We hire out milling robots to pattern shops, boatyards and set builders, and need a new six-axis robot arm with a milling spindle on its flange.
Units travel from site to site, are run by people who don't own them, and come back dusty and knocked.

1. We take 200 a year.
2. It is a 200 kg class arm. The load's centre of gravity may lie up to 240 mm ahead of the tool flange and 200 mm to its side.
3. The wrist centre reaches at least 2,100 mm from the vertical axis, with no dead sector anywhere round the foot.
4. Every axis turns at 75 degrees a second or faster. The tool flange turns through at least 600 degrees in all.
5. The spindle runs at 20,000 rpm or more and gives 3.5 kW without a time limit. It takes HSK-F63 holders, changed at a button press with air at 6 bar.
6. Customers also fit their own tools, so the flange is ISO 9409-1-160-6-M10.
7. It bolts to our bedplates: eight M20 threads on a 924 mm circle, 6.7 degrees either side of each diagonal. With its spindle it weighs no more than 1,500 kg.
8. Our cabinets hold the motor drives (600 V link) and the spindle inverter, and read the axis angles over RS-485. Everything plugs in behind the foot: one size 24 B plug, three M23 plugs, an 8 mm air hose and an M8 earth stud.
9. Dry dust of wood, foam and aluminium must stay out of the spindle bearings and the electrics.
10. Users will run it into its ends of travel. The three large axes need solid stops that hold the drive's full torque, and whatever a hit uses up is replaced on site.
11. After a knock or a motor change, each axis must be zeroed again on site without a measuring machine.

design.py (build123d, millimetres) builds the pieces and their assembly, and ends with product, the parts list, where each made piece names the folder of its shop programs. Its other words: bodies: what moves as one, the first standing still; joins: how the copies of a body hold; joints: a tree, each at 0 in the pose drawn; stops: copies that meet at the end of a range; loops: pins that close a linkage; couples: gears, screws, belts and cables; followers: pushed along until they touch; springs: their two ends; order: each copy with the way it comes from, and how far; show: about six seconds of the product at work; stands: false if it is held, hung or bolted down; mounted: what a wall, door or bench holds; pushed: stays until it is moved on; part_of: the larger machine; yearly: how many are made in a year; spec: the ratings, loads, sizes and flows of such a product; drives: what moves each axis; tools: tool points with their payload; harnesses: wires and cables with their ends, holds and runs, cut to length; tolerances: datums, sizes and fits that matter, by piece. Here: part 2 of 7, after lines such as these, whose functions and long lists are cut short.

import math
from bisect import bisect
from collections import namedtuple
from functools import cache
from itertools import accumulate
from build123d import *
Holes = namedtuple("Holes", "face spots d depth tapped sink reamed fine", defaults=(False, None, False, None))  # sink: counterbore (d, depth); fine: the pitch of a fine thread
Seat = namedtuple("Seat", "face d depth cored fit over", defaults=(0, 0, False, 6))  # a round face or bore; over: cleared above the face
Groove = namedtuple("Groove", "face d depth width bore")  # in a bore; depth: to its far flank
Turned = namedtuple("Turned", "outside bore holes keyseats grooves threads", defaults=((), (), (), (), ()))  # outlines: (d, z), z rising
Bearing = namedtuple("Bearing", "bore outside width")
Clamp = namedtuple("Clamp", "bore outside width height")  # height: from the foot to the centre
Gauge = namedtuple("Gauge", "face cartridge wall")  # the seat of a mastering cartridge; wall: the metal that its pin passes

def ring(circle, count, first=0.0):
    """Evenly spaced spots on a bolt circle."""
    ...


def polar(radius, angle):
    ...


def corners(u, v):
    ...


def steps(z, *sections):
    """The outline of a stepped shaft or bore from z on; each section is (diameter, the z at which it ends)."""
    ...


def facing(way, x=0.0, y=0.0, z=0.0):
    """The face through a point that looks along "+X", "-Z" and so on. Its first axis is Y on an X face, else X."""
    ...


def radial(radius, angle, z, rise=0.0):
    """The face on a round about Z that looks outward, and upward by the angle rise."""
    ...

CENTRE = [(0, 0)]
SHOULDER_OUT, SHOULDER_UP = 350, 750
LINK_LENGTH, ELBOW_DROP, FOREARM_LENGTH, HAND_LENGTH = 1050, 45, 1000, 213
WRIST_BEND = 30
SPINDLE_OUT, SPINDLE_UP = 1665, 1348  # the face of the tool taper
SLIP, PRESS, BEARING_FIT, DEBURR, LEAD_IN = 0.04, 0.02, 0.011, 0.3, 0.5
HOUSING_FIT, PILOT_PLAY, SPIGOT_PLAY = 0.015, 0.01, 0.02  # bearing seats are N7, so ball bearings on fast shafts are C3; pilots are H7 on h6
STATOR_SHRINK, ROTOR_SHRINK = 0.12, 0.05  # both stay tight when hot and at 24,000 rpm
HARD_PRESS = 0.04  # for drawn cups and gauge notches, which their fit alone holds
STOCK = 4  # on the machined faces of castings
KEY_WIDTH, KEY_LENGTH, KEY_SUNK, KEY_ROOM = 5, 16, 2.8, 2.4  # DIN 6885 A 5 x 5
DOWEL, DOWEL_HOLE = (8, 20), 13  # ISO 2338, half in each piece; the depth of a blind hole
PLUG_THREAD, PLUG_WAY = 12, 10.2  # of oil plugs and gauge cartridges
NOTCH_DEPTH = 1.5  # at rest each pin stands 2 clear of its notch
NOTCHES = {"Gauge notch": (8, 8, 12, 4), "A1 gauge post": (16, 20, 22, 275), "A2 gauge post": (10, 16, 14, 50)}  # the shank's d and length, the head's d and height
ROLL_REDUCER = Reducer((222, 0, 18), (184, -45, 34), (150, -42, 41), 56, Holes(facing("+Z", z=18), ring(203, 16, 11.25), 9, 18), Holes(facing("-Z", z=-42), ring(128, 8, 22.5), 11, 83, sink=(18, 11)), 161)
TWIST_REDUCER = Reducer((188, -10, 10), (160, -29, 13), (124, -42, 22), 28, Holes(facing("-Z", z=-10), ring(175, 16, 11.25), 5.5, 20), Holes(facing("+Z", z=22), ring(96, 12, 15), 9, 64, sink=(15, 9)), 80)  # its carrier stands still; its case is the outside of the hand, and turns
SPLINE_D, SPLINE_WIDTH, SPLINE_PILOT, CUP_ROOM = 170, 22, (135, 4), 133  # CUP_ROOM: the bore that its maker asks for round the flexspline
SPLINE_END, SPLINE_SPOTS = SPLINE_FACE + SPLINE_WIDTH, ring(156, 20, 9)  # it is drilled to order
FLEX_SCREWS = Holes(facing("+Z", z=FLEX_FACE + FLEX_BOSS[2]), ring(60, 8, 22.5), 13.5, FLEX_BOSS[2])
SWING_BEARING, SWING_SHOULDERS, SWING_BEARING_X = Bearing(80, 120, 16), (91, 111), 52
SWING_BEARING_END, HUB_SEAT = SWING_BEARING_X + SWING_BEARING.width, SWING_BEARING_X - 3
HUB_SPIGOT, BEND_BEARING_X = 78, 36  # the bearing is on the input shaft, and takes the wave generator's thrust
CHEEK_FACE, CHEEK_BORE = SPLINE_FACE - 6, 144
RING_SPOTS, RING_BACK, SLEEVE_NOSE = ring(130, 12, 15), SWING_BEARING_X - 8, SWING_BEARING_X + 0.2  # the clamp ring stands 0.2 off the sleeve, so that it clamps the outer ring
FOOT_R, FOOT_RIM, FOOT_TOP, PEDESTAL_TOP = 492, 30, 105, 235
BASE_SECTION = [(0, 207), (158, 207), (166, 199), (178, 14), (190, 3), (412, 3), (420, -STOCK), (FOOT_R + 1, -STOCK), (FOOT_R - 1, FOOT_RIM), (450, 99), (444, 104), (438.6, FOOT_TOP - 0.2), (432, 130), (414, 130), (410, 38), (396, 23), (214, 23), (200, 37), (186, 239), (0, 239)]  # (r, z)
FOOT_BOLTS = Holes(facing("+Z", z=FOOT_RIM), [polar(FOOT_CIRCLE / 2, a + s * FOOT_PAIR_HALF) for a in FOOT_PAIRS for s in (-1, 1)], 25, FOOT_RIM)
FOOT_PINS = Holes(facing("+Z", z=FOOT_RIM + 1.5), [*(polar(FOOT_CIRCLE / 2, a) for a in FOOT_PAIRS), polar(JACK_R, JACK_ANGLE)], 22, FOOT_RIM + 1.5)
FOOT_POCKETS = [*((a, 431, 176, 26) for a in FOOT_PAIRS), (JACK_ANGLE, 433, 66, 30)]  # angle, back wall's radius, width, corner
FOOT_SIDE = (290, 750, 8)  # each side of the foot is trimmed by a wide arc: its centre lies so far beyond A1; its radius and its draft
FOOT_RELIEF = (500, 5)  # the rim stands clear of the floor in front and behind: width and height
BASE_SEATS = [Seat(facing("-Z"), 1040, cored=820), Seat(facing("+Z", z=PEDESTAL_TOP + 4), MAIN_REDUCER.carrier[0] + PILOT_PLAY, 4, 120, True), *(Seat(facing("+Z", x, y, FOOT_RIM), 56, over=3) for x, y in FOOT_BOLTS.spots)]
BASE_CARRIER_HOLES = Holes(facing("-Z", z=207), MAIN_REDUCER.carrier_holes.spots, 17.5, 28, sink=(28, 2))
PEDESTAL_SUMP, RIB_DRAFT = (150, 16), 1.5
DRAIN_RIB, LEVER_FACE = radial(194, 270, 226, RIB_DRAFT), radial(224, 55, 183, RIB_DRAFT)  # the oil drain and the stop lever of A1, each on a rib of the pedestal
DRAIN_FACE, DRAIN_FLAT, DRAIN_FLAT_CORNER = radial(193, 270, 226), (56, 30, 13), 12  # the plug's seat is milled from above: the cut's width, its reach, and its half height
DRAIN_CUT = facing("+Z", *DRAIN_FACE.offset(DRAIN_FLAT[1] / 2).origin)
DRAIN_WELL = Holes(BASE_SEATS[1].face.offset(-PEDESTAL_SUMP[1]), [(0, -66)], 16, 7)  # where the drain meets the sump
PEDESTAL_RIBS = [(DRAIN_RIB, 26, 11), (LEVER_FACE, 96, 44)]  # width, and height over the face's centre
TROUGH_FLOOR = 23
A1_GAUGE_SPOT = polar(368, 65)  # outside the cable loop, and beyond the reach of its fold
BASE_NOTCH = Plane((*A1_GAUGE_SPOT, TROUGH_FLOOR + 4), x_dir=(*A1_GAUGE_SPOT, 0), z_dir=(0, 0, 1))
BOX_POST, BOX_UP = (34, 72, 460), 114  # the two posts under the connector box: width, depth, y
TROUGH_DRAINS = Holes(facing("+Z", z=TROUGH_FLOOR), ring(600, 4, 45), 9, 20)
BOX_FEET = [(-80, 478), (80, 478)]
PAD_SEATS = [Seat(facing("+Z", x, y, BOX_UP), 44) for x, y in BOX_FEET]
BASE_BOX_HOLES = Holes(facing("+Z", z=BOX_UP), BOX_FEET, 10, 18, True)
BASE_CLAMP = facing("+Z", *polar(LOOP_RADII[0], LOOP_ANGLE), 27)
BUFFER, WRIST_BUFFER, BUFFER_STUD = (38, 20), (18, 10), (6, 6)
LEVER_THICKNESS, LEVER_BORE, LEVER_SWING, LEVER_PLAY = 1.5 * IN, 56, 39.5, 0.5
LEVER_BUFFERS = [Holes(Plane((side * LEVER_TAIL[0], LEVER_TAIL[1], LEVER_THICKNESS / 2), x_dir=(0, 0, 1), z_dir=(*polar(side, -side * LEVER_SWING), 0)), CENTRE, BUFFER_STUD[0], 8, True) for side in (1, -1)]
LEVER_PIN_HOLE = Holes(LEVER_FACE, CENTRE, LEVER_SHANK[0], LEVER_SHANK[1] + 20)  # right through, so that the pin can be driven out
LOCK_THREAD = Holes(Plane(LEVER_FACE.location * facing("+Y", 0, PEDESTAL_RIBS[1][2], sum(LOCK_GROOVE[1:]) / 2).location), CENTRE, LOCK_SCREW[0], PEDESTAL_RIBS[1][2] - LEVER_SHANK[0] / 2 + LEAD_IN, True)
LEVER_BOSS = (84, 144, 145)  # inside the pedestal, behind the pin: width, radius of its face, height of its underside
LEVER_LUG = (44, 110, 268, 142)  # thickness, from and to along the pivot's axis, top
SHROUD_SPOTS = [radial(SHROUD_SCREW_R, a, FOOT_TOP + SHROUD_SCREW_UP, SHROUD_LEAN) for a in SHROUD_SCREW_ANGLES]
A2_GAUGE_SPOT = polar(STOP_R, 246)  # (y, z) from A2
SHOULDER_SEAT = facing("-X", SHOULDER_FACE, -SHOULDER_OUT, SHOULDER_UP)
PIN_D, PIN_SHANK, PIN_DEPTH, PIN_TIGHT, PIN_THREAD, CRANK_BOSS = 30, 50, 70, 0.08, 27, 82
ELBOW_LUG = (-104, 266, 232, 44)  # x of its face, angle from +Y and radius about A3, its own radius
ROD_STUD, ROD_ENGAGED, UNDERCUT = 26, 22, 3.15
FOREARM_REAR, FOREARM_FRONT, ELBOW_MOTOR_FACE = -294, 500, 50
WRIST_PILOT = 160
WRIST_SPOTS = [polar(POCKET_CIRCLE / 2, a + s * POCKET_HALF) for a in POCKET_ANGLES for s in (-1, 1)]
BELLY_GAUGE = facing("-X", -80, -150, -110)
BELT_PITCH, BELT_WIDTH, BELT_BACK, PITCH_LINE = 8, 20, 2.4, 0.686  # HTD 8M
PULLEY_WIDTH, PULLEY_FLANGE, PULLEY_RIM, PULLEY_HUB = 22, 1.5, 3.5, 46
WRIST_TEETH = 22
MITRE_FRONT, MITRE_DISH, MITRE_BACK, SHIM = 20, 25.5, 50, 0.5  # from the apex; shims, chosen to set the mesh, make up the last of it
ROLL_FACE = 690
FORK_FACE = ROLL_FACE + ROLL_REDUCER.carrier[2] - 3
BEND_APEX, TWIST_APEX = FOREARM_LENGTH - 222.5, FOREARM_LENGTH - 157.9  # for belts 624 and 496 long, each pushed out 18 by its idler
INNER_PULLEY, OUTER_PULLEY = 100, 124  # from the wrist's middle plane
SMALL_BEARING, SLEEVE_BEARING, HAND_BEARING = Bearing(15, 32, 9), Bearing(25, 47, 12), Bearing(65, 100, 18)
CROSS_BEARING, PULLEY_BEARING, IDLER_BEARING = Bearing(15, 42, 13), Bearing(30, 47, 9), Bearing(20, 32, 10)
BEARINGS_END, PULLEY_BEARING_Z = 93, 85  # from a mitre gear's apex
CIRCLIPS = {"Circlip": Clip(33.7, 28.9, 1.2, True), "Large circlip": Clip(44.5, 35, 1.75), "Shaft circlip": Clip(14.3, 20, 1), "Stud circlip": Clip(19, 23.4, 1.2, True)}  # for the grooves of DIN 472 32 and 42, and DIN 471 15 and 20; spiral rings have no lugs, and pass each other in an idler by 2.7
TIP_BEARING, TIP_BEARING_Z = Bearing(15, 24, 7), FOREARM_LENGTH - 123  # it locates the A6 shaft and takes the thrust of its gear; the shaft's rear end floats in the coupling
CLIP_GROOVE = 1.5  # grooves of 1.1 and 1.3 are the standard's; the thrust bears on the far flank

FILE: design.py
# ---- Wrist housing, in the forearm's coordinates
WRIST_HOUSING = Turned([(WRIST_PILOT - SPIGOT_PLAY, FOREARM_FRONT - 6), (WRIST_PILOT - SPIGOT_PLAY, FOREARM_FRONT), (236, FOREARM_FRONT), (234, 570), (230, 574), (224, ROLL_FACE)], [(148, FOREARM_FRONT - 6), (148, 524), (196, 548), (194, 615), (170, 630), (170, 642), (ROLL_REDUCER.body[0], 642), (ROLL_REDUCER.body[0], ROLL_FACE)], [Holes(facing("-Z", z=FOREARM_FRONT), WRIST_SPOTS, 10, 22, True), Holes(facing("+Z", z=ROLL_FACE), ROLL_REDUCER.case_holes.spots, 8, 19, True)])
HOUSING_BOSS = facing("+X", 122, 0, 664)
A4_NOTCH_SPOT, A4_GAUGE_SPOT = polar(126, 145), polar(126, 55)  # the notch is behind the upper corner of the belt case; the cartridge stands where the bundle cannot catch on it

# ---- Fork and belt cover: the origin is the wrist centre, Z forward, Y up
FORK_REAR = FORK_FACE - FOREARM_LENGTH
FORK_GAP, CHEEK_OUT, CHEEK_R, CHEEK_EDGES = 62, 141, 96, (8, 9)  # the right cheek is a drum round the gear; the rounds on its inner and outer edge
CHEEK_TAIL = (-104, 62, 18)  # z, y and radius of its two rear corners
FORK_ROWS = [(FORK_REAR - STOCK, -88, 88, -88, 88, 2), (-235, -89, 89, -87, 88, 2.3), (-180, -88, 88, -86, 88, 3), (-135, -86, 86, -92, 90, 4), (-104, -84, 84, -98, 92, 5)]
GEAR_ROOM = (-47, 48, 36, 24, -126)  # x from and to, half height, corner, front
BELT_FLOOR, COVER_FACE = -99, -114
CASE_R, CASE_TAIL = 80, (-240, 32, 30)  # the belt case: radius about A5; z, y and radius of its two rear corners
CASE_RIM = 15
COVER_ROWS = [(-3, 0, 0, 0), (16, 3.5, 1.5, 1.5), (30, 12.5, 5, 4.5), (41, 31, 17, 15), (47, 60, 42, 36)]  # the dome: height, and how far it has drawn in at its nose, at the sides of its tail, and behind
COVER_SEAT, COVER_SCALLOP = 12, 19
COVER_ROOM_ROWS, COVER_ROOM_TAIL = [(-3, 58, 36, 21), (22, 56, 35, 20), (33, 43, 32.5, 19), (35, 38, 28.5, 15), (38, 28, 18.5, 5)], (-236, 26)  # height, and the radius about A5, an idler and a rear corner; z and y of that corner
COVER_SPOTS = [(s * y, z) for y, z in ((31, 65), (72, 6), (68, -58), (63, -122), (58, -186), (50, -253)) for s in (-1, 1)]
CROSS_SHAFTS = (BEND_APEX - FOREARM_LENGTH, TWIST_APEX - FOREARM_LENGTH)
SIGHT_FACE, SIGHT_CAP = facing("+X", 92, 0, -192), (62, 8)
CASE_PAD = facing("-Y", -82, -66, -212)  # a round pad under the belt case
TRUNNION_SPOTS, TRUNNION_FLANGE = ring(88, 8, 22.5), 11
IDLER_SPOTS, IDLER_FLOOR, IDLER_THROW = [(18, 111), (18, 66)], -96, 4  # (y, -z) inside the A5 and the A6 belt; turning a stud sets 2.5 mm of belt or more
IDLER_FACES = [facing("-X", IDLER_FLOOR, y, -back) for y, back in IDLER_SPOTS]
IDLER_LIP = 6
IDLER_RISES = [pulley + IDLER_FLOOR + 0.7 + IDLER_LIP for pulley in (OUTER_PULLEY, INNER_PULLEY)]  # from the floor to the bearing
IDLER = Turned(steps(0, (WRIST_TEETH * BELT_PITCH / math.pi - 2 * PITCH_LINE, PULLEY_WIDTH)), steps(0, (27, IDLER_LIP), (IDLER_BEARING.outside - HOUSING_FIT, PULLEY_WIDTH)))
IDLER_GROOVE = Groove(facing("+Z", z=PULLEY_WIDTH), CIRCLIPS["Circlip"].groove, PULLEY_WIDTH - IDLER_LIP - IDLER_BEARING.width, CLIP_GROOVE, IDLER_BEARING.outside)
IDLER_STUDS = [
    Turned(steps(0, (23, rise), (IDLER_BEARING.bore + BEARING_FIT, top)), holes=[Holes(facing("+Z", z=top), [(0, IDLER_THROW)], 6.6, top), Holes(facing("+Z", z=top), [(0, -6)], 3, 6)], grooves=[(CIRCLIPS["Stud circlip"].groove, clip, clip + CLIP_GROOVE)])
    for rise, clip, top in ((rise, rise + IDLER_BEARING.width, rise + 13.5) for rise in IDLER_RISES)
]
TIP_SEAT = Seat(facing("+Z", z=FORK_ROWS[-1][0]), TIP_BEARING.outside - HOUSING_FIT, FOREARM_LENGTH + FORK_ROWS[-1][0] - TIP_BEARING_Z, 0, True, 0)
TIP_BORE = Holes(TIP_SEAT.face, CENTRE, 20.5, FORK_ROWS[-1][0] - GEAR_ROOM[4])
GEAR_ROOM_PORTS = [(facing("+Y", 0, 85, -215), 50), (facing("-Y", 0, -85, -215), 50)]  # grease goes in at one and out at the other
FORK_SEATS = [
    Seat(facing("-Z", z=FORK_REAR), 180, cored=60),
    Seat(facing("-Z", z=FORK_REAR), ROLL_REDUCER.carrier[0] + PILOT_PLAY, 3, 60, True),
    Seat(facing("+X", CHEEK_OUT), SPLINE_D + 2, CHEEK_OUT - CHEEK_FACE, CHEEK_BORE - 8),
    Seat(facing("+X", CHEEK_FACE), CHEEK_BORE + PILOT_PLAY, CHEEK_FACE - FORK_GAP + 1, CHEEK_BORE - 8, True),
    Seat(SIGHT_FACE, 84, cored=50),
    Seat(SIGHT_FACE, SIGHT_CAP[0], SIGHT_CAP[1] - 2, 50, True),
    Seat(facing("-X", BELT_FLOOR), 105, TRUNNION_FLANGE, 64),
    Seat(facing("-X", BELT_FLOOR + TRUNNION_FLANGE), 72, 1 - FORK_GAP - BELT_FLOOR - TRUNNION_FLANGE, 64, True, 0),
    *(Seat(facing("-X", BELT_FLOOR, 0, z), CROSS_BEARING.outside - HOUSING_FIT, CROSS_BEARING.width - BEARINGS_END - BELT_FLOOR, 0, True) for z in CROSS_SHAFTS),
    *(Seat(facing("-X", CROSS_BEARING.width - BEARINGS_END, 0, z), SMALL_BEARING.outside - HOUSING_FIT, BEARINGS_END - CROSS_BEARING.width - MITRE_BACK, 0, True, 0) for z in CROSS_SHAFTS),
    *(Seat(facing("-X", -MITRE_BACK, 0, z), 27, 4, over=0) for z in CROSS_SHAFTS),
    *(Seat(face, 28) for face in IDLER_FACES),
]
FORK_GROOVES = [Groove(facing("-X", BELT_FLOOR, 0, z), CIRCLIPS["Large circlip"].groove, -BELT_FLOOR - BEARINGS_END, 1.85, CROSS_BEARING.outside) for z in CROSS_SHAFTS]
FORK_HOLES = [
    Holes(facing("-Z", z=FORK_REAR + 3), ROLL_REDUCER.carrier_holes.spots, 10, 20, True),
    Holes(facing("+X", CHEEK_FACE), SPLINE_SPOTS, 6, 15, True),
    Holes(facing("-X", BELT_FLOOR + TRUNNION_FLANGE), TRUNNION_SPOTS, 6, 17, True),
    Holes(facing("-X", COVER_FACE), [(y, -z) for y, z in COVER_SPOTS], 5, 14, True),
    *(Holes(face, [(0, IDLER_THROW)], 6, 14, True) for face in IDLER_FACES),
]
COVER_HOLES = Holes(facing("-X", COVER_FACE - COVER_SEAT), FORK_HOLES[3].spots, 5.5, COVER_SEAT)
HAND_BEARING_X = 60 - HAND_BEARING.width
TRUNNION = Turned(steps(HAND_BEARING_X, (HAND_BEARING.bore + BEARING_FIT, HAND_BEARING_X + HAND_BEARING.width), (72 - SLIP, -BELT_FLOOR - TRUNNION_FLANGE), (104, -BELT_FLOOR)), steps(HAND_BEARING_X, (SLEEVE_BEARING.outside - HOUSING_FIT, PULLEY_BEARING_Z + PULLEY_BEARING.width), (41, -BELT_FLOOR)), [Holes(facing("+Z", z=-BELT_FLOOR), TRUNNION_SPOTS, 6.6, TRUNNION_FLANGE, sink=(11, 6))])

# ---- Hand: the origin is the wrist centre, Z toward the flange
HAND_R, HAND_HALF, HAND_EDGE, HAND_FACE, TWIST_FACE = 100, 60, 16, 118, 168
HAND_NECK = [(0, 60), (56, 60), (58, 91), (76, 108), (80, HAND_FACE - 2), (80, HAND_FACE + 3), (0, HAND_FACE + 3)]
HAND_WALL = 33  # x of the inside of the wall that carries the gear
HAND_ROOM = [(0, HAND_WALL), (44, HAND_WALL), (49, 28), (78, 28), (84, 22), (84, -40), (78, -46), (64, -46), (58, -38), (0, -38)]  # (r, x)
HAND_RECESS = [(SWING_SHOULDERS[0] / 2, 70), (SWING_SHOULDERS[0] / 2, RING_BACK - 1), (48, RING_BACK - 3), (73, RING_BACK - 3), (75, RING_BACK - 1), (77, 70)]  # for the gear sleeve and its clamp ring
HAND_PLUG = facing("+Y", 0, HAND_R - 6, 0)
NECK_SPOTS, NECK_FLOOR = TWIST_REDUCER.carrier_holes.spots, TWIST_FACE + TWIST_REDUCER.carrier[1]  # long screws hold the carrier of A6 and its housing to the swing body
HAND_SEATS = [
    Seat(facing("+X", HAND_HALF), 186, cored=144),
    Seat(facing("+X", SWING_BEARING_X), 100, cored=20),
    Seat(facing("+X", SWING_BEARING_X), HUB_SPIGOT + PILOT_PLAY, SWING_BEARING_X - HUB_SEAT, 20, True, 0),
    Seat(facing("+X", HUB_SEAT), SMALL_BEARING.outside - HOUSING_FIT, HUB_SEAT - BEND_BEARING_X, 20, True, 0),
    Seat(facing("+X", BEND_BEARING_X), 27, BEND_BEARING_X - HAND_WALL + 1, over=0),
    Seat(facing("-X", -HAND_HALF), 186, cored=90),
    Seat(facing("-X", -HAND_HALF), HAND_BEARING.outside - HOUSING_FIT, HAND_BEARING.width, 90, True),
    Seat(facing("+Z", z=HAND_FACE), 166, cored=110),
    Seat(facing("+Z", z=HAND_FACE), 116 + PILOT_PLAY, 12, 68, True),
]
HAND_GROOVE = Groove(facing("+X", HUB_SEAT), CIRCLIPS["Circlip"].groove, HUB_SEAT - BEND_BEARING_X - SMALL_BEARING.width, 1.3, SMALL_BEARING.outside)
DRUM_THREADS = Holes(facing("+X", HAND_HALF), [polar(92, angle) for angle in range(144, 400, 18) if angle != 234], 5, 17, True, (10, 5.5))  # a ring round the drum's right edge, for a cable holder; screws blank it
HAND_HOLES = [Holes(facing("+X", HUB_SEAT), FLEX_SCREWS.spots, 12, HUB_SEAT - HAND_WALL, True), Holes(facing("+Z", z=HAND_FACE - 12), NECK_SPOTS, 8, 17, True), Holes(HAND_PLUG, CENTRE, 12, 12, True)]
TWIST_SEAM = TWIST_FACE + TWIST_REDUCER.body[1] - 1
TWIST_HOUSING = Turned(steps(MITRE_BACK, (62, HAND_FACE - 11), (116 - SPIGOT_PLAY, HAND_FACE), (TWIST_REDUCER.body[0], TWIST_SEAM)), steps(MITRE_BACK, (SMALL_BEARING.outside - HOUSING_FIT, BEARINGS_END), (27, NECK_FLOOR), (TWIST_REDUCER.carrier[0] + PILOT_PLAY, TWIST_SEAM)), [Holes(facing("+Z", z=NECK_FLOOR), NECK_SPOTS, 9, NECK_FLOOR - HAND_FACE + 11)])
FLANGE_D, FLANGE_BACK, FLANGE_FACE = 186, TWIST_FACE + TWIST_REDUCER.flange[2], 202
FLANGE_SPOTS, FLANGE_PILOT = ring(160, 6), 100  # bolt circle, recess and dowel of ISO 9409-1-160-6-M10
TWIST_LIMIT, TOOL_CLOCKING = 350, 60  # the tool sits one bolt pitch off the flange's zero, since its bundle winds on further than it doubles back
FLANGE_DOWEL = [polar(80, 270 - TOOL_CLOCKING)]
OUTPUT_FLANGE = Turned(steps(FLANGE_BACK, (FLANGE_D, FLANGE_FACE)), steps(FLANGE_BACK, (TWIST_REDUCER.body[0] + PILOT_PLAY, TWIST_FACE + TWIST_REDUCER.body[2] + 0.5), (TWIST_REDUCER.carrier[0] + 4, TWIST_FACE + TWIST_REDUCER.carrier[2] + 1), (FLANGE_PILOT, FLANGE_FACE)), [Holes(facing("-Z", z=FLANGE_BACK), TWIST_REDUCER.case_holes.spots, 5, 12, True), Holes(facing("+Z", z=FLANGE_FACE), FLANGE_SPOTS, 10, 16.5, True), Holes(facing("+Z", z=FLANGE_FACE), FLANGE_DOWEL, 10, 16, reamed=True)])
WEDGE_D, WEDGE_SPOTS, WEDGE_DOWEL_SPOTS = 112, [(-38, -6), (38, -6), (-20, 33), (20, 33)], [(-36, 18), (36, 18)]  # seen from the flange
DISC, DISC_SPIGOT = HAND_LENGTH - FLANGE_FACE, 6
DISC_PILOT = FLANGE_PILOT - 0.06  # an f7 fit, which leaves room for the dowel to find its hole
DISC_BACK = facing("-Z", z=FLANGE_FACE - DISC_SPIGOT)
ADAPTER_DISC = Turned(steps(FLANGE_FACE - DISC_SPIGOT, (DISC_PILOT, FLANGE_FACE), (190, HAND_LENGTH)), holes=[Holes(facing("+Z", z=HAND_LENGTH), [*FLANGE_SPOTS, *(polar(80, a) for a in (30, 90, 150, 270, 330))], 11, DISC), Holes(DISC_BACK, WEDGE_SPOTS, 9, DISC + DISC_SPIGOT, sink=(15, 8.5)), Holes(facing("+Z", z=HAND_LENGTH), FLANGE_DOWEL, 10, DISC, reamed=True), Holes(DISC_BACK, WEDGE_DOWEL_SPOTS, DOWEL[0], DISC + DISC_SPIGOT, reamed=True)])
HOLDER_OUTLINE, HOLDER_WIDTH = [(-79, 119), (-109, 119), (-109, 201), (-97, 201), (-97, 137), (-79, 137)], 26  # (x, z) of the holder of A6's gauge cartridge
HOLDER_FLAT, HOLDER_FLAT_SIZE = facing("-X", HOLDER_OUTLINE[0][0], 0, (HAND_FACE + TWIST_SEAM) / 2), (34, 30)
HOLDER_THREADS = Holes(HOLDER_FLAT, [(-6, 0), (6, 0)], 5, 12, True)
HOLDER_SCREWS = Holes(HOLDER_FLAT.offset(30), HOLDER_THREADS.spots, 5.5, 30)

# ---- Where the gauges stand. A1, A2 and A6 are mastered as drawn, A3 raised by 33.4 degrees, A4 a quarter turn on, and A5 straight.
A5_GAUGE_SPOT, A5_GAUGE_SINK = (-60, -75), (24, 8)  # (y, z); it is sunk into the cheek

GAUGES = {
    "A1": Gauge(facing("+Z", *A1_GAUGE_SPOT, 376), "Long gauge cartridge", 32),
    "A2": Gauge(facing("-X", -26, *A2_GAUGE_SPOT), "Gauge cartridge", 12),
    "A3": Gauge(facing("+X", 86, *tuple(BELLY_GAUGE.origin)[1:]), "Elbow gauge cartridge", 90),
    "A4": Gauge(Plane((*A4_GAUGE_SPOT, 650), x_dir=(*A4_GAUGE_SPOT, 0), z_dir=(0, 0, -1)), "Long gauge cartridge", 28),
    "A5": Gauge(facing("+X", CHEEK_OUT - A5_GAUGE_SINK[1], *A5_GAUGE_SPOT), "Long gauge cartridge", CHEEK_OUT - A5_GAUGE_SINK[1] - FORK_GAP),
    "A6": Gauge(facing("-X", HOLDER_OUTLINE[1][0], 0, (FLANGE_BACK + FLANGE_FACE) / 2), "Gauge cartridge", 12),
}
A3_NOTCH_SPOT = polar(math.hypot(BELLY_GAUGE.origin.Y - ELBOW_DROP, BELLY_GAUGE.origin.Z), ELBOW_LUG[1])
NOTCH_FACES = {  # their first axes lie along the notch; that of A6 is cut in the rim of the flange
    "A1": (BASE_NOTCH, "A1 gauge post"),
    "A2": (Plane(SHOULDER_SEAT.origin + (0, *A2_GAUGE_SPOT), x_dir=(0, *A2_GAUGE_SPOT), z_dir=(-1, 0, 0)), "A2 gauge post"),
    "A3": (Plane(Vector(ELBOW_LUG[0], *A3_NOTCH_SPOT) + (0, 0, LINK_LENGTH), x_dir=(0, *A3_NOTCH_SPOT), z_dir=(1, 0, 0)), "Gauge notch"),
    "A4": (Plane((*A4_NOTCH_SPOT, FORK_REAR), x_dir=(*A4_NOTCH_SPOT, 0), z_dir=(0, 0, -1)), "Gauge notch"),
    "A5": (Plane((55, *A5_GAUGE_SPOT), x_dir=(0, *A5_GAUGE_SPOT), z_dir=(1, 0, 0)), "Gauge notch"),
}
FLANGE_NOTCH = Plane((-FLANGE_D / 2, 0, GAUGES["A6"].face.origin.Z), x_dir=(0, 0, 1), z_dir=(-1, 0, 0))

# ---- Spindle: the origin is the face of the taper, Z up
BODY_HALF, BODY_CUT, BODY_FOOT, BODY_TOP, COVER_TOP, LID_TOP = 68, 22, 98, 332, 452, 462
FLUTE_D, FLUTE_DEPTH, FLUTE_SPOTS = 24, 0.35, (-8, 0, 8)
DUCT_WALL, DUCT_RING, DUCT_WEB, DUCT_RIB = 4, 57, 52, 9  # eight air ducts lie between the wall and the ring round the stator (its radius), parted by a web at each side and a rib at each corner
FIN, FIN_OFFSETS, FIN_TIP, SHORT_FIN_TIP = 1.6, (8.5, 13.25), 73, 63  # two fins in each duct, beside the rib; those under the seal air's hose are short
DUCTS, HOSE_DUCT, DUCT_MOUTH = [(angle, side) for angle in range(45, 360, 90) for side in (-1, 1)], (225, 1), (69, 11.2, 13)  # the fins end short of the foot: along and across the rib, and d of the pocket that takes them away
STATOR = (100, 64, 150, 290)  # outside, bore, from z, to z
BODY_BORE, ROTOR_BORE = 98, 40  # the stator stands on the step to this bore
BALANCING_RING = Turned(steps(0, (56, 8)), steps(0, (ROTOR_BORE, 8)), [Holes(facing("+Z", z=8), ring(48, 8), 4, 8, True)])
BALANCING_RINGS = (STATOR[2] - 8, STATOR[3])  # the built-up shaft is balanced to ISO 21940 G2.5 by grub screws in these two planes; they differ from shaft to shaft and are left undrawn
NOSE_D, NOSE_SPOTS, SHIELD_SPOTS, CAP_SPOTS = 109, [polar(60, a + s * 10) for a in range(0, 360, 90) for s in (-1, 1)], [polar(56, a) for a in (0, 90, 180, 255)], ring(95, 6, 30)
LID_SPOTS, REAR_COVER_WALL, TIE_ROD, TIE_ROD_HOLE = corners(52, 52), 3, (5, 150), 6.6
PLATE_SIZE, PLATE_FOOT = (100, 14, 270), 120  # the adapter plate behind the body
PLATE_BACK = BODY_HALF + PLATE_SIZE[1]
WEDGE_LENGTH = (SPINDLE_OUT - PLATE_BACK - SHOULDER_OUT - FOREARM_LENGTH) / math.cos(math.radians(WRIST_BEND)) - HAND_LENGTH
WEDGE_UP = SHOULDER_UP + LINK_LENGTH - ELBOW_DROP - (HAND_LENGTH + WEDGE_LENGTH) * math.sin(math.radians(WRIST_BEND)) - SPINDLE_UP
WEDGE_FACE = Plane((0, 0, WEDGE_LENGTH), x_dir=(1, 0, 0), z_dir=(0, *polar(1, 90 - WRIST_BEND)))
SLOPE_SPOTS, SLOPE_DOWEL_SPOTS = [(x, y) for y in (-36, 20) for x in (-24, 24)], [(-40, -4), (40, -4)]
WEDGE_HOLES = [Holes(facing("-Z"), WEDGE_SPOTS, 8, 19, True), Holes(WEDGE_FACE, SLOPE_SPOTS, 8, 17, True)]
WEDGE_DOWELS = [Holes(facing("-Z"), WEDGE_DOWEL_SPOTS, DOWEL[0], DOWEL_HOLE, reamed=True), Holes(WEDGE_FACE, SLOPE_DOWEL_SPOTS, DOWEL[0], DOWEL_HOLE, reamed=True)]
WEDGE_STEP = (33, 18)  # room for the two upper spindle bolts and their spanner: from the middle of the slope, and depth
MOUNT_SPOTS, MOUNT_DOWEL_SPOTS = [(x, z) for z in (132, 192, 321) for x in (-20, 20)], [(0, 140), (0, 230)]  # below and above the wedge, so that the body stiffens the plate
MOUNT_THREADS = Holes(facing("+Y", 0, BODY_HALF), [(x, -z) for x, z in MOUNT_SPOTS], 8, 13, True)
MOUNT_DOWELS = Holes(MOUNT_THREADS.face, [(x, -z) for x, z in MOUNT_DOWEL_SPOTS], DOWEL[0], DOWEL_HOLE, reamed=True)
PLATE_WEDGE_HOLES = Holes(facing("-Y", 0, BODY_HALF, WEDGE_UP), SLOPE_SPOTS, 9, PLATE_SIZE[1], sink=(15, 8.5))
PLATE_BODY_HOLES = Holes(facing("-Y", 0, BODY_HALF), MOUNT_SPOTS, 9, PLATE_SIZE[1])
PLATE_DOWEL_HOLES = [Holes(holes.face, spots, DOWEL[0], PLATE_SIZE[1], reamed=True) for holes, spots in ((PLATE_WEDGE_HOLES, SLOPE_DOWEL_SPOTS), (PLATE_BODY_HOLES, MOUNT_DOWEL_SPOTS))]
BUTTON_BOX, BUTTON_BOX_UP = (38, 58, 92), 198
PLATE_BOX_HOLES = Holes(facing("+X", PLATE_SIZE[0] / 2, BODY_HALF + 7, BUTTON_BOX_UP), [(0, -39), (0, 39)], 4, 7, True)
PLUG_XS, PLUG_UP, PLUG_OUT, AIR_BLOCK = (0, 30), 312, 22, (-29, 374)
SOCKET_FACES = [facing("-Y", x, -BODY_HALF, PLUG_UP) for x in PLUG_XS]
AIR_FACE = facing("-Y", AIR_BLOCK[0], -BODY_HALF, AIR_BLOCK[1])
SOCKET_FLANGE, AIR_FLANGE = (Holes(facing("+Z", z=3), spots, 2.7, 3) for spots in (corners(9.5, 10), [(-10, -9), (10, -9)]))
SOCKET_SPIGOT, WIRE_SLEEVE = (14, 8), (12, 22)  # the sleeve (bore, length) shuts the signal wires off from the duct that they cross
AIR_PORT, AIR_THREADS = Holes(AIR_FACE, CENTRE, 12, 8), Holes(AIR_FACE, AIR_FLANGE.spots, 2.5, 8, True)
NOSE_FLANGE, NOSE_SEAT = (131, 14), BODY_FOOT + 24  # d and thickness; it lies sunk in the foot of the body
NOSE_RECESS = Seat(facing("-Z", z=BODY_FOOT), NOSE_FLANGE[0] + 0.2, NOSE_SEAT - BODY_FOOT, BODY_BORE - 1, over=0)
BODY_HOLES = [
    Holes(facing("-Z", z=NOSE_SEAT), NOSE_SPOTS, 5, 13, True),
    Holes(facing("+Z", z=BODY_TOP), [*SHIELD_SPOTS, *LID_SPOTS], 5, 18, True),
    MOUNT_THREADS,
    MOUNT_DOWELS,
    *(Holes(face, SOCKET_FLANGE.spots, 2.5, 6, True) for face in SOCKET_FACES),
    *(Holes(face, CENTRE, SOCKET_SPIGOT[0], 36) for face in SOCKET_FACES),
]
FRONT_BEARING, REAR_BEARING = Bearing(50, 80, 16), Bearing(35, 62, 14)
FRONT_BEARINGS, REAR_BEARINGS = (18, 54), (318, 332)
SEAL_AIR_ANGLE, SEAL_AIR_R, SEAL_RING = 233, 47.5, (10, 7, 1.5)  # seal air goes down the nose into a groove of the cap, and blows out along the shaft; its O-ring
SEAL_AIR_SPOT, SEAL_AIR_FACE = polar(SEAL_AIR_R, SEAL_AIR_ANGLE), radial(NOSE_D / 2, SEAL_AIR_ANGLE, 88.5)
NOSE = Turned(steps(14, (NOSE_D, NOSE_SEAT - NOSE_FLANGE[1]), (NOSE_FLANGE[0], NOSE_SEAT), (BODY_BORE - SPIGOT_PLAY, NOSE_SEAT + 6)), steps(14, (FRONT_BEARING.outside, 70), (72, 100), (82, NOSE_SEAT + 6)), [Holes(facing("-Z", z=NOSE_SEAT - NOSE_FLANGE[1]), NOSE_SPOTS, 5.5, NOSE_FLANGE[1], sink=(9, 6)), Holes(facing("-Z", z=14), CAP_SPOTS, 4, 10, True), Holes(facing("-Z", *SEAL_AIR_SPOT, 14), CENTRE, 6.8, 78), Holes(SEAL_AIR_FACE, CENTRE, 5, 5, True)])
CAP_PORTS = [radial(NOSE_D / 2, angle, 8) for angle in (SEAL_AIR_ANGLE, SEAL_AIR_ANGLE - 8)]  # the feed and a test port, both plugged
CAP_AIR_FACE, CAP_PLUG = facing("+Z", *SEAL_AIR_SPOT, 13.8), (4, 4)
CAP_AIR_WAYS = [*(Holes(face, CENTRE, 3, 22) for face in CAP_PORTS), *(Holes(face, CENTRE, CAP_PLUG[0], 5.5, True) for face in CAP_PORTS), Holes(CAP_AIR_FACE, CENTRE, 2.5, 6)]
CAP_RING_SEAT, CAP_GROOVE = Seat(CAP_AIR_FACE, SEAL_RING[0], 1, over=0), Groove(facing("+Z", z=18), 68, 12, 4.15, 63.3)
NOSE_CAP = Turned(steps(2, (NOSE_D, 13.8), (FRONT_BEARING.outside - SLIP, 18)), [*steps(2, (63.6, 7)), *steps(9, (CAP_GROOVE.bore, 14), (72, 18))], [Holes(facing("-Z", z=2), CAP_SPOTS, 4.5, 11.8, sink=(8, 4.5)), Holes(facing("-Z", z=2), ring(95, 6), 5, 6)])  # it stands 0.2 off the nose, so that it clamps the outer rings
TAPER = (38.5, 36, 25)  # HSK-F63, DIN 69893-6: 1 in 10, and 38 at the gauge plane, 5 from the face
HOLDER_FLOOR, HOLDER_SHOULDER = -10, ((32, 13.27), (26, 15))  # inside the holder's taper: (d, z) of its 30 degree clamping shoulder
GRIPPER_GROOVE, CONE_GUIDE = Groove(facing("-Z"), 35, 54, 14, 26), (15.5, 81.8)  # the feet of the gripper's segments hook into the shaft; with no tool in, the cone stops on the floor of its guide
SPRING_BORE, SPRING_ROOM, SHAFT_END = 23, (87, 346), 355
SPINDLE_SHAFT = Turned(
    [*steps(0, (63, 14), (58, 18), (50.01, 69), (45, 84), (43, BALANCING_RINGS[0]), (ROTOR_BORE + ROTOR_SHRINK, 300)), *steps(303, (39.8, 318), (35.01, 345), (30, SHAFT_END))],
    [(TAPER[0], 0), (TAPER[1] - 0.1, TAPER[2] + 1), *steps(TAPER[2] + 1, (GRIPPER_GROOVE.bore, GRIPPER_GROOVE.depth), CONE_GUIDE, (0, SHAFT_END))],
    [Holes(facing("-Z", z=CONE_GUIDE[1]), CENTRE, 12.5, SPRING_ROOM[0] - CONE_GUIDE[1]), Holes(facing("+Z", z=SHAFT_END), CENTRE, SPRING_BORE, SHAFT_END - SPRING_ROOM[0])],
    grooves=[(42.6, 69, 72.15), (27.6, 345, 348.15)],
    threads=[(45, 1.5, 84, 72.15), (30, 1.5, SHAFT_END, 348.15)],
)
# The springs pull the cone up with 3.3 kN. Its 15 degree ramp spreads six segments against the holder's shoulder, which draws the holder home with 11 kN, and its upper land keeps their feet out.
# Pushed down by 6.5, ramp and land both leave their seats, the garter spring draws the segments in by 2.7
UNCLAMP_STROKE, CONE_STEM, CONE_TOP, CONE_THREAD = 6.5, 10, 80, 16
CLAMPING_CONE = Turned([(24, -4), (24, 6.15), (20.84, 12), *steps(17.4, (CONE_STEM, 50.5), (15.5, 52.5)), *steps(55.25, (CONE_STEM, 60.5), (CONE_GUIDE[0] - SLIP, CONE_TOP))], steps(-4, (3, CONE_TOP - CONE_THREAD), (10, CONE_TOP)))
GRIPPER_INSIDE = [(23, 8), (20.3, 13), (16, 16), (16, 41), (21, 43.5), (21, 48.3), (15.6, 51), (15.6, 53.5)]  # (d, z)
GARTER_GROOVE, GARTER_COIL = (22.4, 27, 29), 1.5
GRIPPER_OUTSIDE = [(28.6, 8), (30.6, 9), (30.6, 13.67), *steps(15.29, (25, GARTER_GROOVE[1]), GARTER_GROOVE[::2], (25, 40), (34, 53.5))]
GRIPPER_SLOT, GRIPPER_FALL, GRIPPER_FOLD = 4.8, 2.7, 4.7  # folded, with the cone out, their feet pass the shaft's bore
INNER_SPACER, OUTER_SPACER = Turned(steps(0, (58, 20)), steps(0, (50.1, 20))), Turned(steps(0, (79.9, 20)), steps(0, (72, 20)))
RELEASE_SPOTS, RELEASE_FOOT, RELEASE_SIZE = ring(80, 4, 45), 367, (92, 50)
RELEASE_BORE, RELEASE_STROKE = 70, 9
PISTON_TIP = 1.5  # over the cylinder's foot, at rest
DRAWBAR_D, DRAWBAR_TOP = 11, RELEASE_FOOT + PISTON_TIP - RELEASE_STROKE + UNCLAMP_STROKE
RING_SEAT, RING_RIM = (16, DRAWBAR_TOP - 4), 2  # d and z of the drawbar's seat for the switching ring
SWITCHING_RING = Turned(steps(RING_SEAT[1], (45, RING_SEAT[1] + RING_RIM), (22, DRAWBAR_TOP)), steps(RING_SEAT[1], (RING_SEAT[0], DRAWBAR_TOP)))
# One sensor sees the ring's rim when a tool is clamped (it stands 1.8 higher with none, and lower on a holder that isn't home), one when the clamp is open, and one counts the slots of the rear ring nut
SHIELD_R, SENSOR_SIZE, SENSOR_GAP = 45, (5, 0.5, 28), 0.6  # thread, pitch, length
SENSOR_FACES = {net: radial(SHIELD_R, angle, z) for net, angle, z in (("CLAMPED", 298, RING_SEAT[1] + 0.5), ("OPEN", 283, RING_SEAT[1] + RING_RIM / 2 - UNCLAMP_STROKE), ("SPEED", 268, 351))}
SENSOR_THREADS = [Holes(face, CENTRE, SENSOR_SIZE[0], 18.5, True, fine=SENSOR_SIZE[1]) for face in SENSOR_FACES.values()]
WIRE_WAY = Holes(radial(51, 320, BODY_TOP + 10, 62).offset(3), CENTRE, 7, 31)  # potted with silicone once the wires are through
REAR_FLOAT = 0.012  # the rear bearings slide in their ground bore as the body warms
REAR_SHIELD = Turned(steps(320, (STATOR[0] - SPIGOT_PLAY, BODY_TOP), (122, BODY_TOP + 10), (2 * SHIELD_R, RELEASE_FOOT)), steps(320, (REAR_BEARING.outside + REAR_FLOAT, 348), (54, RELEASE_FOOT)), [Holes(facing("+Z", z=BODY_TOP + 10), SHIELD_SPOTS, 5.5, 10), Holes(facing("+Z", z=RELEASE_FOOT), RELEASE_SPOTS, 5, 14, True), WIRE_WAY, *SENSOR_THREADS])
DRAWBAR_TIP = CONE_TOP - CONE_THREAD + 1
DRAWBAR = Turned(steps(DRAWBAR_TIP, (10, CONE_TOP), (DRAWBAR_D, SPRING_ROOM[1]), (SPRING_BORE - SLIP, RING_SEAT[1]), (RING_SEAT[0] + HARD_PRESS, DRAWBAR_TOP)), steps(DRAWBAR_TIP, (3, DRAWBAR_TOP)), grooves=[(7.8, CONE_TOP - UNDERCUT, CONE_TOP)], threads=[(10, 1.5, DRAWBAR_TIP, CONE_TOP - UNDERCUT)])  # cleaning air blows through it into the taper
FAN_SIZE, FAN_SPOTS = (92, 25), corners(41.25, 41.25)
CROWN_FACE = facing("+Z", 55, -6, LID_TOP)
LID_FACE, LID = facing("+Z", z=LID_TOP), LID_TOP - COVER_TOP
LID_HOLES = [Holes(LID_FACE, LID_SPOTS, 5.5, LID), Holes(CROWN_FACE, CENTRE, 10, LID, True), Holes(LID_FACE, FAN_SPOTS, 4, LID, True), Holes(LID_FACE, [*ring(80, 18), *ring(54, 12), *ring(28, 6)], 11, LID)]

# ---- Cable clamps, brackets and valves
LARGE_CLAMP, MEDIUM_CLAMP, TRUNK_CLAMP, SMALL_CLAMP = Clamp(64, 82, 26, 46), Clamp(56, 70, 26, 38), Clamp(49, 63, 26, 34), Clamp(29, 41, 20, 24)
TOP_CLAMP = Clamp(34, 46, 20, 26)
GUIDE_CLAMP = Clamp(74, 84, 22, 47)  # the conduit slides and tilts in it
ROOT_CLAMP, CROWN_CLAMP = Clamp(27, 37, 18, 24), Clamp(27, 32, 12, 48)
POST_LENGTH, POST_ANGLE, POST_SWIVEL = 45, 0, -20  # the post holds the spindle's bundle off the adapter, close to A6, which then turns within its loop
POST_SEAT = Seat(radial(WEDGE_D / 2 - 1.5, POST_ANGLE, 32), 24, over=3)
POST_THREAD = Holes(POST_SEAT.face, CENTRE, 10, 17, True)
CLAMP_POST = Turned(steps(-14, (10, 0), (22, POST_LENGTH)), holes=[Holes(facing("+Z", z=POST_LENGTH), CENTRE, 10, 15, True)], grooves=[(7.8, -UNDERCUT, 0)], threads=[(10, 1.5, -14, -UNDERCUT)])
STUD = (10, 12)
BRACKET_SHEET, BRACKET_BEND = 4.76, 6
CONDUIT_SHELF = (-194, 110, 10, 300, 420)  # x of its edge, y of its top and of its foot, from z, to z; it stands high, to clear the link when the buffer of A3 is squashed
SHELF_CLAMPS = {"inner": facing("+Y", -176, CONDUIT_SHELF[1], 318), "outer": facing("+Y", -176, CONDUIT_SHELF[1], 402)}
VALVE_PLATE_Z, VALVE_FOOT = 152, (-20, 60, 222)  # its rear face; the foot's y from and to, and its front end
VALVE_PLATE, VALVE_PLATE_CORNER = [(120, -105), (272, -105), (296, 40), (296, 205), (120, 205)], 18
FILTER_LOBE, GUIDE_EAR = (140, -110, 50), (250, 198, 48)  # (x, y, r)
GUIDE_THREAD, GUIDE_NUT = (63, 1.5, 12), (72, 6)  # a bell-mouthed bush, through which the spindle's bundle is drawn from its reserve loop
GUIDE_BUSH = Turned([*steps(-GUIDE_THREAD[2], (GUIDE_THREAD[0], 0), (76, 9)), (72, 12)], [(59, -12), (51, -9.5), (47, -5.5), (46, -2), (46, 1), (48, 5.5), (54, 9.5), (66, 12)])


# ======== Modelling helpers
def outline(points, plane=Plane.XY, corner=0.0):
    """A sketch of a polygon, with rounded corners if wanted."""
    area = sum(a[0] * b[1] - a[1] * b[0] for a, b in zip(points, [*points[1:], points[0]]))
    with BuildSketch(plane) as sketch:
        Polygon(*(points if area > 0 else points[::-1]), align=None)
        if corner:
            fillet(sketch.vertices(), corner)
    return sketch.sketch


def revolved(section, face=Plane.XY):
    """A section (r, height) turned about the normal of a face."""
    return Solid.revolve(Face(Wire.make_polygon([face.from_local_coords((r, 0, height)) for r, height in section])), 360, Axis(face.origin, face.z_dir))


def rod(face, d, start, end, mode=Mode.ADD, spots=CENTRE):
    """Round bars along the normal of a face, added to or cut from the part that is being built."""
    add([Solid.make_cylinder(d / 2, end - start, Plane(face.from_local_coords((u, v, start)), face.x_dir, face.z_dir)) for u, v in spots], mode=mode)


def boss(face, d, depth, stock=0.0, draft=6, mode=Mode.ADD):
    """A drafted round boss under a face."""
    add(Solid.make_cone(d / 2 + (depth + stock) * math.tan(math.radians(draft)), d / 2, depth + stock, face.offset(-depth)), mode=mode)


def block(x, y, z, corner=0.0, along=Axis.Z):
    """A box between pairs of coordinates, its edges along one axis rounded."""
    solid = Solid.make_box(x[1] - x[0], y[1] - y[0], z[1] - z[0], Plane((x[0], y[0], z[0])))
    return solid.fillet(corner, solid.edges().filter_by(along)) if corner else solid


PITCH = {2.5: 0.45, 3: 0.5, 4: 0.7, 5: 0.8, 6: 1, 8: 1.25, 10: 1.5, 12: 1.75, 14: 1.5, 16: 2, 18: 1.5, 20: 2.5, 25: 1.5}


def thread_pitch(holes):
    return holes.fine or PITCH[holes.d]


def tap_drill(holes):
    return round(holes.d - thread_pitch(holes) + 0.01 * (holes.d == 8) - 0.01 * (holes.d == 12), 1)


def hole_section(holes):
    """A drilled, counterbored or tapped hole; a tap's hole goes three pitches deeper than its thread."""
    core = [(tap_drill(holes), -holes.depth)] if holes.tapped else []
    upper = [(holes.d, -holes.sink[1]), (holes.sink[0], 1)] if holes.sink else [(holes.d, 1)]
    return steps(-holes.depth - (3 * thread_pitch(holes) if holes.tapped else 0), *core, *upper)


def seat_section(seat):
    """A milled face or bore; a bore that fits has a lead-in."""
    mouth = [(seat.d, -LEAD_IN), (seat.d + 2 * LEAD_IN, 0)] if seat.fit else []
    return [(seat.d, -seat.depth), *mouth, (seat.d + 2 * LEAD_IN * seat.fit, seat.over + 0.01)]


def machine(*features):
    """Cuts seats and holes from the part that is being built."""
    tools = []
    for feature in features:
        points, spots = (seat_section(feature), CENTRE) if isinstance(feature, Seat) else (hole_section(feature), feature.spots)
        half = [(0, points[0][1]), *((d / 2, z) for d, z in points), (0, points[-1][1])]
        tools += [revolved(half, spot_face(feature.face, spot)) for spot in spots]
    if tools:
        add(tools, mode=Mode.SUBTRACT, clean=False)


def spot_face(face, spot):
    return Plane(face.from_local_coords(spot), face.x_dir, face.z_dir)


def stud_holes(*faces):
    return [Holes(face, CENTRE, STUD[0], STUD[1] + 2, True) for face in faces]


def plug_holes(*ports):
    """For each port (face, length), a thread and the drilling that goes on from it."""
    return [holes for face, length in ports for holes in (Holes(face, CENTRE, PLUG_THREAD, min(length, 15), True), Holes(face, CENTRE, PLUG_WAY, length))[: 1 + (length > 15)]]


def gauge_holes(axis):
    return plug_holes((GAUGES[axis].face, GAUGES[axis].wall))


def notch_hole(axis):
    face, name = NOTCH_FACES[axis]
    return Holes(face, CENTRE, NOTCHES[name][0], NOTCHES[name][1] + 4, reamed=True)


def pin_thread(seat):
    return Holes(seat.offset(-PIN_DEPTH), CENTRE, 12, PIN_THREAD, True)


def cut_grooves(*grooves):
    for groove in grooves:
        rod(groove.face, groove.d, -groove.depth, groove.width - groove.depth, Mode.SUBTRACT)


def cut_notch(face, length):
    """A 90 degree V along the first axis of a face."""
    across = Plane(face.origin, x_dir=face.y_dir, z_dir=face.x_dir)
    extrude(outline([(0, -NOTCH_DEPTH), (2 * NOTCH_DEPTH, NOTCH_DEPTH), (-2 * NOTCH_DEPTH, NOTCH_DEPTH)], across), length / 2 + 1, both=True, mode=Mode.SUBTRACT)


def broken(points, inside=False):
    """An outline (d, z) with a lead-in chamfer on each edge that stands out."""
    way = -1 if inside else 1
    padded = [(points[0][0] - way * 9, points[0][1]), *points, (points[-1][0] - way * 9, points[-1][1])]
    out = []
    for before, (d, z), after in zip(padded, padded[1:], padded[2:]):
        if before[1] == z and way * (d - before[0]) > 3 * LEAD_IN and after[0] == d:
            out += [(d - way * 2 * LEAD_IN, z), (d, z + LEAD_IN)]
        elif after[1] == z and way * (d - after[0]) > 3 * LEAD_IN and before[0] == d:
            out += [(d, z - LEAD_IN), (d - way * 2 * LEAD_IN, z)]
        else:
            out.append((d, z))
    return out


def turn(piece):
    """The revolve, grooves, keyseats and holes of a turned piece."""
    outside = broken(piece.outside)
    bore = broken(piece.bore, True) if piece.bore else [(0, outside[0][1]), (0, outside[-1][1])]
    revolve(outline([(d / 2, z) for d, z in [*outside, *bore[::-1]]], Plane.XZ), Axis.Z)
    for d, start, end in piece.grooves:
        crest = max(a[0] for a, b in zip(piece.outside, piece.outside[1:]) if a[1] < (start + end) / 2 < b[1])
        revolve(outline([(d / 2, start), (crest / 2 + 0.1, start), (crest / 2 + 0.1, end), (d / 2, end)], Plane.XZ), Axis.Z, mode=Mode.SUBTRACT)
    cut_keyseats(piece.keyseats)
    machine(*piece.holes)


def cut_keyseats(keyseats):
    for d, z in keyseats:
        with BuildSketch(facing("+X", d / 2 - KEY_SUNK, 0, z)) as slot:
            SlotOverall(KEY_LENGTH, KEY_WIDTH, rotation=90)
        extrude(slot.sketch, KEY_WIDTH, mode=Mode.SUBTRACT)


def cut_keyway(bore, key, start, end):
    add(block((0, bore / 2 + key[1]), (-key[0] / 2, key[0] / 2), (start, end)), mode=Mode.SUBTRACT)


def section(x, y0, y1, z0, z1, n, mid, slope):
    """The outline across X at x: y0 to y1 wide at height mid, z0 to z1 high. n (above, below): 2 is an ellipse, 6 nearly square. Both halves lean in from mid by slope, the draft."""
    y, half, edges = (y0 + y1) / 2, (y1 - y0) / 2, []
    for high, power in zip((z1 - mid, z0 - mid), n):
        lean = min(slope * abs(high), 0.6 * half)
        turns = [k * math.pi / 400 for k in range(401)]
        rise = [abs(math.sin(t)) ** (2 / power) if 0 < k < 400 else 0 for k, t in enumerate(turns)]
        fine = [Vector(x, y + (half - lean * r) * math.copysign(abs(math.cos(t)) ** (2 / power), math.cos(t)), mid + high * r) for t, r in zip(turns, rise)]
        run = [0, *accumulate((b - a).length for a, b in zip(fine, fine[1:]))]
        spots = [(bisect(run, s := run[-1] * k / 12) - 1, s) for k in range(1, 12)]
        points = [fine[0], *(fine[i] + (fine[i + 1] - fine[i]) * ((s - run[i]) / (run[i + 1] - run[i])) for i, s in spots), fine[-1]]
        ways = [Vector(0, -lean, way * high).normalized() * (run[-1] / 12) for way in (1, -1)]
        edges.append(Edge.make_spline(points, ways, parameters=list(range(13)), scale=False))
    return Wire(edges)


def even(rows, count):
    """Rows at even steps, on curves that pass through the given ones and never overshoot them."""
    gaps = [math.hypot(b[0] - a[0], max(abs(v - u) for u, v in zip(a[1:5], b[1:5]))) for a, b in zip(rows, rows[1:])]
    rates = [[(v - u) / h for u, v in zip(a, b)] for a, b, h in zip(rows, rows[1:], gaps)]
    slopes = [rates[0], *([2 * p * q / (p + q) if p * q > 0 else 0 for p, q in zip(a, b)] for a, b in zip(rates, rates[1:])), rates[-1]]
    out = []
    for i in range(count):
        s, k = i * sum(gaps) / (count - 1), 0
        while k < len(gaps) - 1 and s > gaps[k]:
            s, k = s - gaps[k], k + 1
        t, h = s / gaps[k], gaps[k]
        out.append([(1 + 2 * t) * (1 - t) ** 2 * a + t * (1 - t) ** 2 * h * p + t * t * (3 - 2 * t) * b + t * t * (t - 1) * h * q for a, b, p, q in zip(rows[k], rows[k + 1], slopes[k], slopes[k + 1])])
    return out


LENGTHWISE = Plane((0, 0, 0), x_dir=(0, 0, 1), z_dir=(-1, 0, 0))


def flowing(rows, mid=0.0, count=20, draft=1.5):
    """A smooth body along Z through rows (z, y from and to, -x from and to, fullness), parted at -x = mid."""
    rows = even([(*row[:5], *(row[5] if isinstance(row[5], tuple) else (row[5], row[5]))) for row in rows], count)
    return Solid.make_loft([LENGTHWISE * section(*row[:5], row[5:], mid, math.tan(math.radians(draft))) for row in rows])


def tangent_point(centre, radius, point, side):
    """Where a line from point touches a circle; side 1 is anticlockwise of the point."""
    dx, dy = point[0] - centre[0], point[1] - centre[1]
    u, v = polar(radius, math.degrees(math.atan2(dy, dx) + side * math.acos(radius / math.hypot(dx, dy))))
    return centre[0] + u, centre[1] + v


def wrapped(circles, plane=Plane.XY):
    """A sketch of the taut outline round circles (u, v, r), which are listed anticlockwise."""
    turns = [math.degrees(math.atan2(b[1] - a[1], b[0] - a[0]) - math.acos((a[2] - b[2]) / math.dist(a[:2], b[:2]))) for a, b in zip(circles, [*circles[1:], circles[0]])]
    on = lambda circle, angle: Vector(circle[:2]) + Vector(polar(circle[2], angle))
    with BuildSketch(plane) as sketch:
        with BuildLine():
            for k, circle in enumerate(circles):
                ThreePointArc(on(circle, turns[k - 1]), on(circle, turns[k - 1] + (turns[k] - turns[k - 1]) % 360 / 2), on(circle, turns[k]))
                Line(on(circle, turns[k]), on(circles[(k + 1) % len(circles)], turns[k]))
        make_face()
    return sketch.sketch


# ======== Castings: each has its skin as cast, the room that its core leaves, and its machining
BASE_HOLES = [TROUGH_DRAINS, FOOT_BOLTS, FOOT_PINS, BASE_CARRIER_HOLES, BASE_BOX_HOLES, LEVER_PIN_HOLE, LOCK_THREAD, notch_hole("A1"), *plug_holes((DRAIN_FACE, 126)), DRAIN_WELL, *stud_holes(BASE_CLAMP), *(Holes(face.offset(-1), CENTRE, 6, 12, True) for face in SHROUD_SPOTS)]
LEVER_REST = LEVER_BUFFERS[0].face.offset(BUFFER[1]).origin.rotate(Axis.Z, LEVER_SWING)  # where a buffer of the stop lever meets its lug

@cache
def lever_boss():
    width, face, foot = LEVER_BOSS
    with BuildPart() as pad:
        with BuildSketch(Plane((0, 0, foot), x_dir=-LEVER_FACE.x_dir, z_dir=(0, 0, 1))):
            with Locations((0, face + 13)):
                RectangleRounded(width, 26, 4)
        extrude(amount=BASE_SECTION[0][1] + 4 - foot, taper=-3)
    return pad.part


def foot_relief():
    width, height = FOOT_RELIEF
    return block((-width / 2, width / 2), (-2 * FOOT_R, 2 * FOOT_R), (-STOCK, height)) - Solid.make_cylinder(BASE_SECTION[5][0] - 12, 2 * height, facing("+Z", z=-STOCK))


@cache
def base_casting():
    inside = revolved([(0, 0), (196, 0), (176, PEDESTAL_TOP + 4), (0, PEDESTAL_TOP + 4)])
    with BuildPart() as casting:
        revolve(outline(BASE_SECTION, Plane.XZ), Axis.Z)
        beyond, radius, draft = FOOT_SIDE
        for side in (-1, 1):
            add(Solid.make_cone(radius, radius - 250 * math.tan(math.radians(draft)), 250, facing("+Z", side * beyond, 0, -STOCK)), mode=Mode.INTERSECT)
        add(foot_relief(), mode=Mode.SUBTRACT)
        for angle, back, width, corner in FOOT_POCKETS:
            with BuildSketch(Plane.XY.offset(FOOT_RIM + 1.5).rotated((0, 0, angle))):
                with Locations((back + 60, 0)):
                    RectangleRounded(120, width, corner)
            extrude(amount=110, taper=-3, mode=Mode.SUBTRACT)
        with BuildSketch(facing("+Z", 0, BOX_POST[2], FOOT_TOP - 2)):
            with Locations([(x, 0) for x, _ in BOX_FEET]):
                RectangleRounded(*BOX_POST[:2], 16)
        extrude(amount=2 - FOOT_TOP - STOCK, taper=-1.5)
        for seat in PAD_SEATS:
            boss(seat.face, 29, 14, 3)
        boss(BASE_CLAMP, 40, 6)
        boss(BASE_NOTCH, 36, 6)
        for face, width, rise in PEDESTAL_RIBS:
            with BuildSketch(Plane(face.from_local_coords((0, rise, -38)), x_dir=face.x_dir, z_dir=(0, 0, 1))):
                RectangleRounded(width, 76, 2)
            rib = extrude(amount=TROUGH_FLOOR - 3 - face.origin.Z - rise, taper=-RIB_DRAFT, mode=Mode.PRIVATE)
            add(rib - inside)
        thickness, start, end, top = LEVER_LUG
        lean = (top - LEVER_FACE.origin.Z - LEVER_REST.Y + BUFFER[0] / 2 - 4) * math.tan(math.radians(RIB_DRAFT))
        with BuildSketch(Plane((0, 0, top), x_dir=-LEVER_FACE.x_dir, z_dir=(0, 0, 1))):
            with Locations([(side * (LEVER_REST.X + lean + thickness / 2), (start + end) / 2) for side in (-1, 1)]):
                RectangleRounded(thickness, end - start, 3)
        lugs = extrude(amount=TROUGH_FLOOR - 3 - top, taper=-RIB_DRAFT, mode=Mode.PRIVATE)
        add([*(lugs - inside).solids(), lever_boss()])
        add(revolved([(0, -PEDESTAL_SUMP[1]), (PEDESTAL_SUMP[0] / 2, -PEDESTAL_SUMP[1]), (PEDESTAL_SUMP[0] / 2 + 6, 1), (0, 1)], BASE_SEATS[1].face), mode=Mode.SUBTRACT)
    return casting.part


def make_base():
    with BuildPart() as base:
        add(base_casting())
        with BuildSketch(DRAIN_CUT):
            RectangleRounded(*DRAIN_FLAT[:2], DRAIN_FLAT_CORNER)
        extrude(amount=DRAIN_FLAT[2], both=True, mode=Mode.SUBTRACT)
        machine(*BASE_SEATS, *PAD_SEATS, *BASE_HOLES)
    return base.part
